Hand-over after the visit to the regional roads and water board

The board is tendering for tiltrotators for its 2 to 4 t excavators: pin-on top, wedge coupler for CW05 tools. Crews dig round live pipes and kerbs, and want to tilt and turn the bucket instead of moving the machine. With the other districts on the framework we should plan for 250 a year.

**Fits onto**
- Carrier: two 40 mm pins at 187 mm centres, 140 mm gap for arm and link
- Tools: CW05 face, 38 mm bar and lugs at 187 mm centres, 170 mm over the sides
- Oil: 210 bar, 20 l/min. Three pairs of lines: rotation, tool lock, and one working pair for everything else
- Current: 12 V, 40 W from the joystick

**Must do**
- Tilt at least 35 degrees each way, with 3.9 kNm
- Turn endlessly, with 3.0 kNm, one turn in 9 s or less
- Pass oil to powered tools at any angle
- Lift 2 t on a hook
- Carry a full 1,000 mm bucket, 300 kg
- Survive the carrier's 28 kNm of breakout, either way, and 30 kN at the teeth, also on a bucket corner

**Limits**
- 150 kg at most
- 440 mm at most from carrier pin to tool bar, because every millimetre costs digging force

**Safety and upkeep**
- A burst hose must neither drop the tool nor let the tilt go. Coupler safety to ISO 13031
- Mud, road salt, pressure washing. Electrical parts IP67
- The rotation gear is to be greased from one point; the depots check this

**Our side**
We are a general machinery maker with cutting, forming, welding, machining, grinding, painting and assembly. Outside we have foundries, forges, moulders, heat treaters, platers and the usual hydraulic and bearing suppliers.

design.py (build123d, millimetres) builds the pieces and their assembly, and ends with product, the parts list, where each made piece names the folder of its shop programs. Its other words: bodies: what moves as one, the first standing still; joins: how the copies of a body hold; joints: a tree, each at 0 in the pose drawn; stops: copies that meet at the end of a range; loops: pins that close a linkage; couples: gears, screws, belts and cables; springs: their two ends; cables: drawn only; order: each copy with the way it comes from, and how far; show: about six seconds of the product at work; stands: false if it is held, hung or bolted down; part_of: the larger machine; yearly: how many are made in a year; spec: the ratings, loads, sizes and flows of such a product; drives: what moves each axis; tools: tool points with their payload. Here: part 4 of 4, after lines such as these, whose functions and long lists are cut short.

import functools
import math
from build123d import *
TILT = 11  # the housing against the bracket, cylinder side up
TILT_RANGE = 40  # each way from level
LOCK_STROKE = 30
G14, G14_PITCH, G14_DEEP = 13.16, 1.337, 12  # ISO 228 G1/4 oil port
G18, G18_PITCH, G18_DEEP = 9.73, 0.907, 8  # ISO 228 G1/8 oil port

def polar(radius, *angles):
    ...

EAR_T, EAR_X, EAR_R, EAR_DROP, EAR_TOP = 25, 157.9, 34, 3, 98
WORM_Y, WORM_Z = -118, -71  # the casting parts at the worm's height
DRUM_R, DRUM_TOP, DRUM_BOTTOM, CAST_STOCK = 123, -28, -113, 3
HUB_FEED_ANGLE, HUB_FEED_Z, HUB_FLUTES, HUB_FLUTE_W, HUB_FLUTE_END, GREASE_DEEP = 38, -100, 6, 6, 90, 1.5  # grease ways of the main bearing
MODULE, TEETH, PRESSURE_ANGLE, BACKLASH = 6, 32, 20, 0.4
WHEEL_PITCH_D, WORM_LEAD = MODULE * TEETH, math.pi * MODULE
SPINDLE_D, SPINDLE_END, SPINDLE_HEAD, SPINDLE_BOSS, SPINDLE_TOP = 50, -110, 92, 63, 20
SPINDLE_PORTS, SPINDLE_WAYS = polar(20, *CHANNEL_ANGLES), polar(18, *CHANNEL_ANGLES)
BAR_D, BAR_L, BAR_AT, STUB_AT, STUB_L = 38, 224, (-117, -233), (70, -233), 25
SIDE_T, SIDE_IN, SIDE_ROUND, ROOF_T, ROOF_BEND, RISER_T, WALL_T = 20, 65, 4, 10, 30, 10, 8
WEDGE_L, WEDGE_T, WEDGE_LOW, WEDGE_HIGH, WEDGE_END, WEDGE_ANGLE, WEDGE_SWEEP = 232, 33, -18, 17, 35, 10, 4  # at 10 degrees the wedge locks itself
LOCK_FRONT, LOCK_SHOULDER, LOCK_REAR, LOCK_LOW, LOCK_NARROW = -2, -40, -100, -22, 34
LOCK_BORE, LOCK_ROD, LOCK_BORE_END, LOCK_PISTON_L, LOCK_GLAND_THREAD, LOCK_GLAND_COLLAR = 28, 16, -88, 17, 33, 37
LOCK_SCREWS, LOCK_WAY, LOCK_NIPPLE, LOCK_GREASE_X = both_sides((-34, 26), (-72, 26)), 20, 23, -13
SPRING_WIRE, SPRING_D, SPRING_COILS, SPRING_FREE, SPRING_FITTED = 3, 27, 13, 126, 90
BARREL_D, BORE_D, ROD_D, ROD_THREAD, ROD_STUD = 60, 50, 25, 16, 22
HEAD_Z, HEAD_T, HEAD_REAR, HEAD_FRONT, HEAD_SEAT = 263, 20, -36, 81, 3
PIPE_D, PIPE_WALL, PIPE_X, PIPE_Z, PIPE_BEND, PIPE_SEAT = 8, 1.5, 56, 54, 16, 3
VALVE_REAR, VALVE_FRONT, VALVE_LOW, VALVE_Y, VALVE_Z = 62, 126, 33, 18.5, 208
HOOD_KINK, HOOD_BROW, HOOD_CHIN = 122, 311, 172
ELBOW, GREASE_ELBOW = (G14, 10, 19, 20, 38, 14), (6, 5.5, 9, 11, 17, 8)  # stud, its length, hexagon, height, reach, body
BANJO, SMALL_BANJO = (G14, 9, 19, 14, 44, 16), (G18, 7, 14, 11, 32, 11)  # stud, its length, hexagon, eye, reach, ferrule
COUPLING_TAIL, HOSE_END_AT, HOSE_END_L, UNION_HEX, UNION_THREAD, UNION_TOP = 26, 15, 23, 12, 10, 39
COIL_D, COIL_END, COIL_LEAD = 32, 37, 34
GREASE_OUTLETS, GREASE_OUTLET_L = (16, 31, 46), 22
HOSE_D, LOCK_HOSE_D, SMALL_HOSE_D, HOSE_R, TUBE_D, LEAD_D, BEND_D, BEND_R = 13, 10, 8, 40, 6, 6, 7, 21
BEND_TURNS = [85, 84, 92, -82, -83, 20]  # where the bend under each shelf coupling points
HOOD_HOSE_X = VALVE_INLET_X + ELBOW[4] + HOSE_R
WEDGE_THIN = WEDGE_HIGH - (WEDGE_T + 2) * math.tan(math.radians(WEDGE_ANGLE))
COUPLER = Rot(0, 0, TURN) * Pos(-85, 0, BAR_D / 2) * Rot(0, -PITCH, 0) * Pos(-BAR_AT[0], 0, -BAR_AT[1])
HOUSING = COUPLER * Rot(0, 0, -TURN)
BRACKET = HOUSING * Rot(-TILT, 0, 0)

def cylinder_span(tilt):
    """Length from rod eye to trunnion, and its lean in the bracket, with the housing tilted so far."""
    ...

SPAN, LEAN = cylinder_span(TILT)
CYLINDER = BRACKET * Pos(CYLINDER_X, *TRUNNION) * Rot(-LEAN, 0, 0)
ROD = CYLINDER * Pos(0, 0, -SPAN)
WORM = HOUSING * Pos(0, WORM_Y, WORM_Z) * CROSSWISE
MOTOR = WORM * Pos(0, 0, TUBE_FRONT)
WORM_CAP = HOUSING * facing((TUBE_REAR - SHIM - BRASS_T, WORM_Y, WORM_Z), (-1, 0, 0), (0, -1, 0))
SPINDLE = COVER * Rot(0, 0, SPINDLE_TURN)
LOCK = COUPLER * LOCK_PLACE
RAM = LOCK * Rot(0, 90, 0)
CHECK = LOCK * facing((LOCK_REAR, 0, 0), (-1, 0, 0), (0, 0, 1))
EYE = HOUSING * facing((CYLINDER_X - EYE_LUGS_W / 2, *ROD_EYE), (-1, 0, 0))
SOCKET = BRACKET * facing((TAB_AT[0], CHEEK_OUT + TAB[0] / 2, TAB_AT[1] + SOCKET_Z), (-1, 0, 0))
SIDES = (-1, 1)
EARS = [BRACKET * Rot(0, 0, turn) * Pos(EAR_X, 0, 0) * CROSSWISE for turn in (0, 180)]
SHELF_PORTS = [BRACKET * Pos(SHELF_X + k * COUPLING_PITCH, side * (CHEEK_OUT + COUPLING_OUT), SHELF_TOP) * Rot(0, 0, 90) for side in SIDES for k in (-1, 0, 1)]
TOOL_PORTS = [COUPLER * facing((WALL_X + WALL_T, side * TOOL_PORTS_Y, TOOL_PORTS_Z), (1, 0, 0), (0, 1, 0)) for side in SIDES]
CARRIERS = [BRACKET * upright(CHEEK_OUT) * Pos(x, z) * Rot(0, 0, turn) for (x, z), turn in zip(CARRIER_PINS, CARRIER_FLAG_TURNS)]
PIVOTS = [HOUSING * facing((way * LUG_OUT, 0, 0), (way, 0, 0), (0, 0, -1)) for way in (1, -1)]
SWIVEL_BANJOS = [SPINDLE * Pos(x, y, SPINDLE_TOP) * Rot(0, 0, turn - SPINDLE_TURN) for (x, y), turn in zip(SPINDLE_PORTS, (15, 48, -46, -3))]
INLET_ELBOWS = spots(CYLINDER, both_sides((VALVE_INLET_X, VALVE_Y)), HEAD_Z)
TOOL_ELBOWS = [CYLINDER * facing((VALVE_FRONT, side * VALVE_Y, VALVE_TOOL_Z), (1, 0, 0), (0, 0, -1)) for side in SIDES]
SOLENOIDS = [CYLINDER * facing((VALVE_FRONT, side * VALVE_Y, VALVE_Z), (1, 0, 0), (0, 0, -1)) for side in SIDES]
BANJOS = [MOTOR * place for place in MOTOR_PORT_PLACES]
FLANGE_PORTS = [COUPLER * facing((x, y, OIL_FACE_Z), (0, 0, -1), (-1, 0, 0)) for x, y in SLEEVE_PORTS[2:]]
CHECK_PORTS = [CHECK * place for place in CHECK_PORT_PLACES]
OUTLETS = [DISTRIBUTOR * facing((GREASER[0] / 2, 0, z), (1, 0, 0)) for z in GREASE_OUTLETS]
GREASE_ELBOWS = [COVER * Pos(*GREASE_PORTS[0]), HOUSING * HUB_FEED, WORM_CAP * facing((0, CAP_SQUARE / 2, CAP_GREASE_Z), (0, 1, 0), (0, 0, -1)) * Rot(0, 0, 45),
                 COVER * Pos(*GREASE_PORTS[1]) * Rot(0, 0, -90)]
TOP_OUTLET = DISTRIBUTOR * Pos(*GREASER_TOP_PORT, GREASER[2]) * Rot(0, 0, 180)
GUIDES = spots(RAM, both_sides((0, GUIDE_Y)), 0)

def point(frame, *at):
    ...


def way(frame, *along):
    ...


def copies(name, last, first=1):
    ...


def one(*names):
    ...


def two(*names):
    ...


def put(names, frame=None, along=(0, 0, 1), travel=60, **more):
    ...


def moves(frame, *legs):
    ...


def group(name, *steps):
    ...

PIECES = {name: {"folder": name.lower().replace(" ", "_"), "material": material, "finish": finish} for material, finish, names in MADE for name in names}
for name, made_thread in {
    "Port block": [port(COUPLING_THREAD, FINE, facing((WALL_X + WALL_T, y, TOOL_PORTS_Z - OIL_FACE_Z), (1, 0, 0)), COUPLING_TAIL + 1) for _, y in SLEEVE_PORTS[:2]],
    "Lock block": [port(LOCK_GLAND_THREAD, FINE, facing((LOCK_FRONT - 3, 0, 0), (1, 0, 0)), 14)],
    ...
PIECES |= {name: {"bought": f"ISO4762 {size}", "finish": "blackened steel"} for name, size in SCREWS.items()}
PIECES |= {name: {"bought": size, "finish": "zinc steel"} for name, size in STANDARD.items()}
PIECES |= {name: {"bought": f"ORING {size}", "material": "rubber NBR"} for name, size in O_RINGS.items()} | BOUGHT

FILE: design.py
BODIES = {
    "bracket": two("Cheek"),
    "housing": one("Gear housing", "Rear bush", "Rear bush O-ring", "Worm cap", "Rotation motor", "Cross-port relief valve", "Motor O-ring", "Motor cover", "Motor cover cap", "Relief valve", "Cover O-ring", "Top cover",
                   "Inspection plug", "Sealing ring", "Hose fender", "Grease distributor", "Swivel spindle", "Spindle O-ring", "Worm shim", "Worm cap O-ring", "Eye pin", "Eye pin set screw", "Circlip", "Eye bearing ball")
    + two("Tilt pin", "Tilt flag", "Tilt flag screw", "Tilt washer", "Needle cup", "Housing race", "Fender screw", "Distributor screw") + copies("Grease nipple", 5, 3) + copies("Small nipple", 2, 2) + copies("Small banjo", 5, 5)
    + copies("Worm cap screw", 4) + copies("Motor screw", 4) + copies("Motor cover screw", 3) + copies("Cover screw", 8) + copies("Grease outlet", 3) + copies("Grease elbow", 4) + copies("Spindle screw", 4) + copies("Banjo", 6),
    "worm": one("Worm", "Motor shaft") + two("Thrust collar", "Shaft race", "Needle cage"),
    "coupler": one("Flange", "Right side plate", "Left side plate", "Roof plate", "Front wall", "Rear wall", "Cross bar", "Thrust ring", "Worm wheel", "Clamp ring", "Swivel sleeve", "Lock block", "Check valve", "Small nipple",
                   "Lock gland", "Thrust shim", "Lock shim", "Lock gland O-ring", "Lock rod seal", "Lock wiper", "Foot V-ring", "Sleeve dowel", "Port block")
    + two("Riser", "Lug", "Ring dowel", "Lock spring", "Port block screw", "Coupling ring", "Quick coupling") + copies("Wheel screw", 16) + copies("Sleeve screw", 4) + copies("Swivel seal", 5)
    + copies("Port O-ring", 4) + copies("Port O-ring", 8, 7) + copies("Small banjo", 4) + copies("Lock block screw", 4) + copies("Check valve screw", 4),
    "wedge": one("Wedge", "Wedge pin", "Lock piston", "Lock piston seal", "Lock guide ring") + two("Guide rod", "Wedge washer", "Wedge bolt"),
    "cylinder": one("Barrel", "Trunnion block", "Cylinder head", "Transfer pipe", "Gland", "Gland O-ring", "Rod seal", "Wiper", "Gland plate", "Valve block", "Holding valve", "Valve block screw", "Hood strip")
    + two("Solenoid valve", "Cartridge O-ring", "Cartridge nose O-ring", "Block plug", "Holding valve screw", "Valve foot screw", "Guard lug", "Guard", "Hood side") + copies("Guard screw", 4) + copies("Gland screw", 4) + copies("Hood screw", 6) + copies("Hose elbow", 4)
    + copies("Port O-ring", 6, 5) + copies("Small nipple", 4, 3),
    "rod": one("Piston rod", "Piston", "Piston seal", "Rod eye", "Eye bearing race"),
}

WELDS = [(f"{a}-{k}", f"{b}-{k}") for a, b in (("Doubler", "Cheek"), ("Pin boss", "Cheek"), ("Gusset", "Ear"), ("Carrier pin", "Carrier flag"), ("Tilt pin", "Tilt flag")) for k in (1, 2)]
SIDE_PLATES = one("Right side plate", "Left side plate")
WELDS += zip(two("Riser", "Lug"), 2 * SIDE_PLATES)
WELDS += [(a, b) for some, others in (
    (two("Ear"), two("Cheek")), (two("Cheek", "Ear", "Gusset"), one("Base plate")), (two("Holder pad") + one("Socket tab", "Lifting hook"), ["Cheek-2"]), (one("Roof plate", "Cross bar"), SIDE_PLATES),
    (one("Flange", "Front wall", "Rear wall", "Cross bar"), two("Riser")), (one("Front wall", "Rear wall"), one("Flange")), (one("Trunnion block", "Cylinder head", "Transfer pipe"), one("Barrel")),
    (one("Transfer pipe"), one("Cylinder head")), (two("Guard lug"), one("Trunnion block")), (two("Hood side"), one("Hood strip"))) for a in some for b in others]
PRESSED = [*zip(two("Tilt bush", "Pivot bush"), two("Ear", "Trunnion holder")), *zip(two("Nipple cap"), two("Grease nipple")),
           *zip(two("Ring dowel") + one("Sleeve dowel"), 3 * one("Flange")), *zip(two("Needle cup"), one("Rear bush", "Gear housing")), *zip(two("Block plug"), 2 * one("Valve block")),
           ("Wedge pin-1", "Wedge-1"), ("Eye bearing race-1", "Rod eye-1"), ("Wiper-1", "Gland-1"), ("Lock wiper-1", "Lock gland-1")]
JOINS = [[a, b, "weld"] for a, b in WELDS] + [[a, b, "press"] for a, b in PRESSED] + [["Rating plate-1", "Ear-1", "glue"], ["Circlip-1", "Eye pin-1", "snap"]]
LOCKED = [*[(screw, "Top cover-1") for screw in copies("Spindle screw", 4) + two("Fender screw", "Distributor screw")], *[(screw, "Flange-1") for screw in copies("Wheel screw", 16) + copies("Sleeve screw", 4)],
          ("Piston-1", "Piston rod-1"), ("Rod eye-1", "Piston rod-1"), ("Lock gland-1", "Lock block-1"), ("Eye pin set screw-1", "Gear housing-1")]
JOINS += [[a, b, "glue"] for a, b in LOCKED]

X, Y, Z, BACK, NEAR, DOWN = (1, 0, 0), (0, 1, 0), (0, 0, 1), (-1, 0, 0), (0, -1, 0), (0, 0, -1)
ORDER = [
    # the coupler's weldment, then its pipework and the lock
    put("Roof plate-1"), put("Right side plate-1", COUPLER, NEAR), put("Left side plate-1", COUPLER, Y), put("Riser-1", COUPLER, Z, 120), put("Riser-2", COUPLER, Z, 120), put("Cross bar-1", COUPLER, Y, 230),
    put("Lug-1", COUPLER, NEAR), put("Lug-2", COUPLER, Y), put("Front wall-1", COUPLER, X), put("Rear wall-1", COUPLER, Z, 100), put("Flange-1", COUPLER),
    group("port block", put("Port block-1"), put(copies("Port O-ring", 8, 7), COUPLER, Z, 20)),
    put("@port block", path=moves(COUPLER, (0, 0, -2.5), (120, 0, 0))), put(two("Port block screw"), COUPLER, DOWN, 140), put(two("Coupling ring"), COUPLER, X, 20), put(two("Quick coupling"), COUPLER, X),
    put(two("Small banjo"), COUPLER, DOWN, 140),
    group("lock gland", put("Lock gland-1"), put("Lock gland O-ring-1", RAM, DOWN, 20), put("Lock rod seal-1", RAM, Z, 20), put("Lock wiper-1", RAM, Z, 20)),
    group("lock piston", put("Lock piston-1"), put("Lock piston seal-1", RAM, DOWN, 20), put("Lock guide ring-1", RAM, DOWN, 20)),
    group("lock", put("Lock block-1"), put("Small nipple-1", RAM, Z, 20), put("@lock piston", RAM, Z, 100), put("@lock gland", RAM, Z, 70), put("Wedge-1", RAM), put("Wedge pin-1", LOCK, DOWN, 40),
          put(two("Lock spring"), CHECK, Z, 100), put(two("Guide rod"), CHECK, Z, 150), put(two("Wedge washer"), RAM, Z, 20), put(two("Wedge bolt"), RAM),
          put("Check valve-1", CHECK), put(copies("Check valve screw", 4), CHECK), put("Lock shim-1", LOCK, Z, 20)),
    put("@lock", RAM, Z, 170), put(copies("Lock block screw", 4), LOCK, DOWN, 90), put(copies("Small banjo", 4, 3), LOCK, DOWN, 90),
    # the gear: the throated wheel goes in first, and the worm is wound in past it
    put(two("Ring dowel") + one("Sleeve dowel"), COUPLER, Z, 20), put("Thrust shim-1", COUPLER, Z, 20), put("Thrust ring-1", COUPLER, Z, 20), put("Foot V-ring-1", COUPLER, Z, 20),

    group("gearbox", put("Gear housing-1"), put(["Needle cup-2", "Needle cage-2"], WORM, Z, 140), put(["Housing race-2", "Shaft race-2"], WORM, DOWN, 200), put("Thrust collar-2", WORM, DOWN, 200)),
    put("@gearbox", HOUSING), put("Worm wheel-1", HOUSING, Z, 160), put("Clamp ring-1", HOUSING, Z, 120), put(copies("Wheel screw", 16), HOUSING, Z, 120),
    put("Worm-1", WORM, DOWN, 200, lead=WORM_LEAD, at=point(WORM, 0, 0, 0)), put("Thrust collar-1", WORM, DOWN, 80), put(one("Housing race", "Shaft race"), WORM, DOWN, 80),
    group("rear bush", put("Rear bush-1"), put(one("Needle cup", "Needle cage"), WORM, Z, 40), put("Worm shim-1", WORM, Z, 60), put("Rear bush O-ring-1", WORM, Z, 50), put("Worm cap O-ring-1", WORM_CAP, Z, 20)),
    put("@rear bush", WORM, DOWN), put("Worm cap-1", WORM_CAP), put(copies("Worm cap screw", 4), WORM_CAP), put("Relief valve-1", HOUSING),
    # the swivel and what stands on the cover
    group("sleeve", put("Swivel sleeve-1"), *[put(copy, COUPLER, Z, 80) for copy in copies("Swivel seal", 5)[::-1]], put(copies("Port O-ring", 4), COUPLER, DOWN, 20)),
    put("@sleeve", HOUSING, Z, 110), put(copies("Sleeve screw", 4), HOUSING, Z, 120), put("Cover O-ring-1", HOUSING, Z, 80), put("Top cover-1", HOUSING, Z, 80), put(copies("Cover screw", 8), HOUSING),
    put("Spindle O-ring-1", HOUSING), put("Swivel spindle-1", HOUSING, Z, 150), put(copies("Spindle screw", 4), HOUSING), put("Sealing ring-1", HOUSING), put("Inspection plug-1", HOUSING), put(copies("Banjo", 6, 3), HOUSING),
    put("Hose fender-1", HOUSING, Z, 90), put(two("Fender screw"), HOUSING), put(["Grease elbow-1", "Grease elbow-3", "Grease elbow-4"], HOUSING), put("Grease elbow-2", GREASE_ELBOWS[1], Z, 20),
    group("distributor", put("Grease distributor-1"), put(copies("Grease outlet", 3), HOUSING, X, 20), put("Grease nipple-5", HOUSING, NEAR, 20)),
    put("@distributor", HOUSING, Z, 80), put(two("Distributor screw"), HOUSING, Z, 80), put("Small banjo-5", HOUSING, Z, 20),
    # the motor
    put("Motor O-ring-1", MOTOR, Z, 130), put(one("Rotation motor", "Motor shaft"), MOTOR, Z, 150), put(copies("Motor screw", 4), MOTOR, Z, 130), put("Motor cover-1", MOTOR, Z, 130),
    put("Motor cover cap-1", MOTOR), put(copies("Motor cover screw", 3), MOTOR, Z, 140), put("Cross-port relief valve-1", BANJOS[0]), put(two("Banjo"), BANJOS[0]),
    # the top bracket
    group("bracket", put("Cheek-1"), put("Doubler-1", BRACKET, Y), put("Pin boss-1", BRACKET, Y), put("Base plate-1", BRACKET, Y), put(two("Ear"), BRACKET, Y), put(two("Gusset"), BRACKET, DOWN),
          group("far cheek", put("Cheek-2"), put("Doubler-2", BRACKET, NEAR), put("Pin boss-2", BRACKET, NEAR), put(two("Holder pad"), BRACKET, Y), put("Socket tab-1", BRACKET, Y),
                put(one("Lifting hook", "Hook latch"), BRACKET)),
          put("@far cheek", BRACKET, Y), put("Tilt bush-1", EARS[0]), put("Tilt bush-2", EARS[1]), put("Rating plate-1", BRACKET, X),
          put("Connector-1", SOCKET, Z, 30), put("Connector nut-1", SOCKET, DOWN, 30),
          put("Coupling shelf-1", BRACKET, NEAR), put(copies("Shelf screw", 2), BRACKET, NEAR), put("Coupling shelf-2", BRACKET, Y), put(copies("Shelf screw", 4, 3), BRACKET, Y),
          put(copies("Bulkhead union", 6), BRACKET), put(copies("Dust cap", 6), BRACKET), put("Hose tag-1", BRACKET, DOWN), put(copies("Bulkhead nut", 6), BRACKET, DOWN), put(copies("Hose end", 6), BRACKET, DOWN)),
    put("@bracket", BRACKET, Z, 140), put(two("Tilt washer"), path=moves(HOUSING, (0, 0, 8), (0, 220, 0))),
    *[step for k, place in enumerate(PIVOTS, 1) for step in (
        group(f"tilt pin {k}", put(f"Tilt pin-{k}"), put(f"Tilt flag-{k}", place, Z, 20), put(f"Grease nipple-{k + 2}", place, Z, 30)), put(f"@tilt pin {k}", place, Z, 90), put(f"Tilt flag screw-{k}", place))],
    # the tilt cylinder
    group("gland", put("Gland-1"), put("Gland O-ring-1", CYLINDER), put("Rod seal-1", CYLINDER, Z, 40), put("Wiper-1", CYLINDER, DOWN, 20)),
    group("piston", put("Piston-1"), put("Piston seal-1", CYLINDER, Z, 30)),
    *[group(f"cartridge {k}", put(f"Solenoid valve-{k}"), put(f"Cartridge O-ring-{k}", CYLINDER, BACK, 30), put(f"Cartridge nose O-ring-{k}", CYLINDER, BACK, 20)) for k in (1, 2)],
    group("valve block", put("Valve block-1"), put(two("Block plug"), CYLINDER, Z, 20), put("@cartridge 1", CYLINDER, X), put("@cartridge 2", CYLINDER, X), put(copies("Hose elbow", 4, 3), CYLINDER, X),
          put(copies("Port O-ring", 6, 5) + two("Hose elbow"), CYLINDER, Z, 20)),
    group("rod eye", put("Rod eye-1"), put(one("Eye bearing race", "Eye bearing ball"), CYLINDER, X, 40)),
    group("rod", put("Piston rod-1"), put("@gland", CYLINDER, Z, 250), put("Gland plate-1", CYLINDER, DOWN, 200), put("@piston", CYLINDER), put("@rod eye", CYLINDER, DOWN)),
    group("hood", put("Hood strip-1"), put("Hood side-1", CYLINDER, NEAR), put("Hood side-2", CYLINDER, Y)),
    *[group(f"holder {k}", put(f"Trunnion holder-{k}"), put(f"Pivot bush-{k}", BRACKET, X, 40)) for k in (1, 2)],
    group("cylinder", put("Barrel-1"), put("Trunnion block-1", CYLINDER, DOWN), put(two("Guard lug"), CYLINDER, X), put("Transfer pipe-1", CYLINDER, X), put("Cylinder head-1", CYLINDER), put("@rod", CYLINDER, DOWN, 240),
          put(copies("Gland screw", 4), CYLINDER, DOWN), put("Small nipple-3", CYLINDER, BACK, 20), put("Small nipple-4", CYLINDER, X, 20),
          put("@valve block", path=moves(CYLINDER, (0, 0, -3), (60, 0, 0))), put("Holding valve-1", CYLINDER), put(two("Holding valve screw") + one("Valve block screw"), CYLINDER, Z, 90),
          put(two("Valve foot screw"), CYLINDER, X, 90), put("Guard-1", CYLINDER, NEAR), put(two("Guard screw"), CYLINDER, NEAR), put("Guard-2", CYLINDER, Y), put(copies("Guard screw", 4, 3), CYLINDER, Y),
          put("@hood", CYLINDER, Z, 210), put(copies("Hood screw", 3), CYLINDER, NEAR), put(copies("Hood screw", 6, 4), CYLINDER, Y), put("@holder 1", BRACKET, X, 40), put("@holder 2", BRACKET, BACK, 40)),
    put("@cylinder", BRACKET, Y, 140), put(copies("Holder screw", 4), BRACKET, Y), put("Eye pin-1", EYE, Z, 100), put("Circlip-1", EYE, DOWN, 20), put("Eye pin set screw-1", HOUSING, DOWN, 20),
    put("Small nipple-2", EYE, Z, 20),
    # the pins for the carrier
    *[step for k, place in enumerate(CARRIERS, 1) for step in (
        group(f"carrier pin {k}", put(f"Carrier pin-{k}"), put(f"Carrier flag-{k}", place, Z, 30), put(f"Grease nipple-{k}", place, Z, 30), put(f"Nipple cap-{k}", place, Z, 30)),
        put(f"@carrier pin {k}", place, Z, 220), put(f"Flag washer-{k}", place, Z, 20), put(f"Flag bolt-{k}", place))],
]

FRAMES = {"bracket": BRACKET, "housing": HOUSING, "coupler": COUPLER, "cylinder": CYLINDER}


def via(body, at, along, frame=None):
    return [body, point(frame or FRAMES[body], *at), way(frame or FRAMES[body], *along)]


def line(d, finish, *through):
    return {"d": d, "finish": finish, "through": list(through)}


def into_elbow(body, place, sizes=ELBOW):
    return via(body, (sizes[4], 0, sizes[3]), BACK, place)


def out_of_elbow(body, place, sizes=ELBOW):
    return via(body, (sizes[4], 0, sizes[3]), X, place)


def into_banjo(body, place, sizes=BANJO):
    return via(body, (sizes[4], 0, sizes[3] / 2 + 0.5), BACK, place)


def out_of_banjo(body, place, sizes=BANJO):
    return via(body, (sizes[4], 0, sizes[3] / 2 + 0.5), X, place)


def outlet(k):
    return via("housing", (0, 0, GREASE_OUTLET_L), Z, OUTLETS[k])


BENDS = [place * Pos(0, 0, -HOSE_END_AT - HOSE_END_L) * Rot(0, 0, turn - 90) for place, turn in zip(SHELF_PORTS, BEND_TURNS)]
TAILS = [via("bracket", (BEND_R, 0, -BEND_R), X, place) for place in BENDS]
HOSE = "black rubber"
# Oil: 210 bar, 20 l/min from the carrier's valves, by six bulkhead unions.
#   rotation A, B: to the motor's banjos, with the cross-port relief valve (175 bar) between them; when the flow stops, the worm's friction and the shut-in oil hold the load
#   work A, B: to the valve block; at rest through the holding valve to the tilt cylinder, energised through the swivel to the two tool couplings
#   lock shut, open: through the swivel and the check valve to the lock cylinder; two springs keep it shut if a hose fails
# Rail: 12 V, 3.4 A from the carrier's fused joystick output, by the M12 connector (4 A a pin): one lead to each of the two coils, 20 W each.
# There is no board, encoder or stop button on the unit: the carrier's safety lever cuts oil and current.
CABLES = [
    *[line(BEND_D, "zinc steel", via("bracket", (0, 0, 0), DOWN, place), tail) for place, tail in zip(BENDS, TAILS)],
    # lock
    line(LOCK_HOSE_D, HOSE, TAILS[0], via("housing", (62, -53, 14), (-1, -0.1, -0.3)), into_banjo("housing", SWIVEL_BANJOS[2])),
    line(LOCK_HOSE_D, HOSE, TAILS[1], via("housing", (95, -26, 23), (-0.5, 0.5, -0.7)), into_banjo("housing", SWIVEL_BANJOS[3])),
    *[line(SMALL_HOSE_D, HOSE, out_of_banjo("coupler", a, SMALL_BANJO), via("coupler", (-87, side * 21, -172), DOWN), into_banjo("coupler", b, SMALL_BANJO))
      for side, a, b in zip((1, -1), FLANGE_PORTS, CHECK_PORTS)],
    # rotation: from the far shelf across the tilt axis, so that the length hardly changes with the tilt
    line(HOSE_D, HOSE, TAILS[3], via("housing", (62, -7, 33), (0, -0.8, -0.7)), into_banjo("housing", BANJOS[0])),
    line(HOSE_D, HOSE, TAILS[4], via("housing", (109, -20, 40), (0.4, -0.6, -0.7)), into_banjo("housing", BANJOS[1])),
    # work lines
    *[line(HOSE_D, HOSE, *start, via("bracket", low, Z), via("bracket", high, (-1, 0.1, 0.9)), *[via("cylinder", (HOOD_HOSE_X, side * VALVE_Y, z), Z) for z in (HOOD_CHIN, HEAD_Z + ELBOW[3] - HOSE_R)],
           into_elbow("cylinder", place))
      for start, side, place, low, high in zip(([TAILS[2], via("bracket", (124, 10, 50), (0, 1, -0.1))], [TAILS[5]]), SIDES, INLET_ELBOWS, ((172, 178, 110), (200, 156, 110)), ((112, 180, 258), (138, 206, 256)))],
    # tool lines
    *[line(HOSE_D, HOSE, out_of_elbow("cylinder", start), via("bracket", high, (1, -0.1, -1)), via("bracket", low, DOWN), via("bracket", under, (-0.5, -0.7, -0.5)), via("housing", over, (-0.4, -0.9, -0.2)),
           into_banjo("housing", end))
      for start, end, high, low, under, over in zip(TOOL_ELBOWS, SWIVEL_BANJOS[1::-1], ((72, 166, 205), (90, 203, 205)), ((108, 164, 118), (140, 192, 115)), ((91, 150, 54), (111, 161, 48)), ((33, 69, 9), (85, 54, 8)))],
    # central lubrication: the mesh with the worm's front bearings, the main bearing, the worm's rear bearings, and the wheel's teeth
    line(TUBE_D, HOSE, outlet(2), via("housing", (50, -90, 8.5), DOWN), into_elbow("housing", GREASE_ELBOWS[0], GREASE_ELBOW)),
    line(TUBE_D, HOSE, outlet(0), via("housing", (70, -20, -12), Y), via("housing", (86, 66, -12), (0.7, 0.7, 0)), via("housing", (*polar(DRUM_R + GREASE_ELBOW[3], HUB_FEED_ANGLE)[0], -38), DOWN),
         into_elbow("housing", GREASE_ELBOWS[1], GREASE_ELBOW)),
    line(TUBE_D, HOSE, outlet(1), via("housing", (42, -68, -1), (0, 0.8, -0.6)), via("housing", (15, -54, -13), BACK), via("housing", (-76, -76, -14), (-0.8, -0.6, 0)),
         into_elbow("housing", GREASE_ELBOWS[2], GREASE_ELBOW)),
    line(SMALL_HOSE_D, HOSE, out_of_banjo("housing", TOP_OUTLET, SMALL_BANJO), via("housing", (-86, -77, 18), DOWN), into_elbow("housing", GREASE_ELBOWS[3], GREASE_ELBOW)),
    # coil leads, with a loop for the cylinder's swing
    *[line(LEAD_D, "black plastic", via("cylinder", (COIL_D / 2 + 6, 0, COIL_LEAD - 2), X, place), via("cylinder", (158, side * VALVE_Y, 150), DOWN), via("bracket", (116, 156 + 3 * side, 274 + 4 * side), (1, 0, -0.1)),
           via("bracket", (204, 138, 246 + 4 * side), (0, -1, -0.2)), via("bracket", (160, 112, 240 + 4 * side), BACK), via("bracket", (0, 112, 234 + 4 * side), BACK),
           via("bracket", (0, 0, -15), Z, SOCKET))
      for side, place in zip(SIDES, SOLENOIDS)],
]

# Oil ways: the swivel's four channels, the tilt cylinder's rod side, and the lock's rod side
FLOWS = [{"of": "hydraulic oil", "bar": 210, "in": start, "out": end, "bore": 4} for start, end in (
    *zip([point(SPINDLE, x, y, SPINDLE_TOP - G14_DEEP - 1) for x, y in SPINDLE_PORTS],
         [point(place, 0, 0, -COUPLING_TAIL - 2) for place in TOOL_PORTS] + [point(place, 0, 0, -G18_DEEP - 1) for place in FLANGE_PORTS]),
    (point(CYLINDER, PIPE_X, 0, HEAD_Z + HEAD_T - 3), point(CYLINDER, (BORE_D + ROD_D) / 4, 0, PIPE_Z + 2)),
    (point(LOCK, LOCK_REAR + 3, 0, LOCK_WAY), point(LOCK, LOCK_SHOULDER - 5, 0, (LOCK_BORE + LOCK_ROD) / 4)))]

TILTS = [-TILT_RANGE - TILT, TILT_RANGE - TILT]
STROKES = [round(cylinder_span(tilt)[0] - SPAN, 1) for tilt in (TILT_RANGE, -TILT_RANGE)]  # the piston meets head and gland within 1 of these ends
product = {
    "name": "Tiltrotator for 2 to 4 t excavators",
    "yearly": 250,
    "pieces": PIECES,
    "bodies": BODIES,
    "joins": JOINS,
    "joints": [
        {"name": "trunnion", "type": "hinge", "on": "bracket", "moves": "cylinder", "at": point(CYLINDER, 0, 0, 0), "axis": way(CYLINDER, *X)},
        {"name": "stroke", "type": "slide", "on": "cylinder", "moves": "rod", "at": point(CYLINDER, 0, 0, 0), "axis": way(CYLINDER, *DOWN), "range": STROKES},
        {"name": "tilt", "type": "hinge", "on": "bracket", "moves": "housing", "at": point(HOUSING, 0, 0, 0), "axis": way(HOUSING, *X), "range": TILTS},
        {"name": "rotation", "type": "hinge", "on": "housing", "moves": "coupler", "at": point(HOUSING, 0, 0, WORM_Z), "axis": way(HOUSING, *Z)},
        {"name": "worm", "type": "hinge", "on": "housing", "moves": "worm", "at": point(WORM, 0, 0, 0), "axis": way(HOUSING, *X)},
        {"name": "lock", "type": "slide", "on": "coupler", "moves": "wedge", "at": point(LOCK, 0, 0, 0), "axis": way(LOCK, *X), "range": [0, LOCK_STROKE]},
    ],
    "stops": [{"joint": "lock", "at": 0, "between": ["Wedge-1", "Right side plate-1"]}, {"joint": "lock", "at": LOCK_STROKE, "between": ["Lock piston-1", "Lock gland-1"]}],
    "loops": [{"between": ["rod", "housing"], "type": "ball", "at": point(ROD, 0, 0, 0), "axis": way(HOUSING, *X)}],
    "couples": [{"follows": "worm", "drive": "rotation", "ratio": -TEETH, "between": ["Worm-1", "Worm wheel-1"]}],
    "springs": [{"copy": f"Lock spring-{k}", "from": ["coupler", point(place, 0, 0, LOCK_SHOULDER)], "to": ["wedge", point(place, 0, 0, LOCK_SHOULDER - SPRING_FITTED)]} for k, place in enumerate(GUIDES, 1)],
    "drives": [
        {"joint": "stroke", "by": ["Barrel-1", "Piston-1"], "rated": 28400, "peak": 30900, "speed": 62},  # pulling: 3.9 kNm level and 2.8 at full tilt, a third more pushing; end to end in 3 s
        {"joint": "rotation", "by": ["Rotation motor-1", "Motor shaft-1"], "rated": 3000, "peak": 3000, "speed": 44},  # 8.2 s a turn at 20 l/min; of 207 Nm it takes 139 to 185 at a friction of 0.06 to 0.12
        {"joint": "lock", "by": ["Lock block-1", "Lock piston-1"], "rated": 8700, "peak": 8700, "speed": 30},
    ],
    "tools": [{"on": "Cross bar-1", "at": point(COUPLER, 0, 0, BAR_AT[1]), "payload_kg": 300}],  # a full 1,000 mm bucket, an estimate
    "cables": CABLES,
    "order": ORDER,
    "show": [
        {"move": {"lock": LOCK_STROKE}, "seconds": 0.7}, {"move": {"lock": 0}, "seconds": 0.7},
        {"move": {"stroke": STROKES[1], "rotation": 90}, "seconds": 1.8}, {"move": {"stroke": STROKES[0], "rotation": 270}, "seconds": 2.6}, {"move": {"stroke": 0, "rotation": 360}, "seconds": 1.4},
    ],
    "stands": False,
    "part_of": "excavator",
    # The IP67 is that of the coils and the connector; the gear is packed with grease behind its O-rings and the V-ring.
    "spec": {"grams": 132000, "volts": 12, "watts": 40, "ip": 67, "flows": FLOWS, "loads": [
        {"joint": "tilt", "newton_metres": 3900}, {"joint": "rotation", "newton_metres": 3000}, {"on": "Lifting hook-1", "newtons": 19600, "way": [0, 0, -1]},
        # 28 kNm of breakout on the 250 between bar and wedge: 56 kN on each end of both
        *[{"on": "Cross bar-1", "newtons": 56000, "way": way(COUPLER, *Z), "at": point(COUPLER, BAR_AT[0], side * (BAR_L / 2 + SIDE_IN + SIDE_T) / 2, BAR_AT[1])} for side in SIDES],
        *[{"on": "Wedge-1", "newtons": 56000, "way": way(LOCK, *DOWN), "at": point(LOCK, WEDGE_T / 2, side * (WEDGE_L / 2 + SIDE_IN + SIDE_T) / 2, (WEDGE_THIN + WEDGE_HIGH) / 2)} for side in SIDES],
        # reversed, it is 75 kN on each lug
        *[{"on": f"Lug-{k}", "newtons": 75000, "way": way(COUPLER, *Z), "at": point(COUPLER, STUB_AT[0], side * (SIDE_IN + SIDE_T + STUB_L / 2), STUB_AT[1])} for k, side in enumerate(SIDES, 1)],
        # it is 82 kN on each ear, and one ear takes the 30 kN at the teeth
        *[{"on": "Ear-1", "newtons": newtons, "way": way(BRACKET, *along), "at": point(BRACKET, EAR_X + EAR_T / 2, 0, 0)} for newtons, along in ((82000, DOWN), (30000, X))],
        {"in": "Barrel-1", "bar": 210}, {"in": "Lock block-1", "bar": 210}, {"in": "Swivel sleeve-1", "bar": 210}]},
}
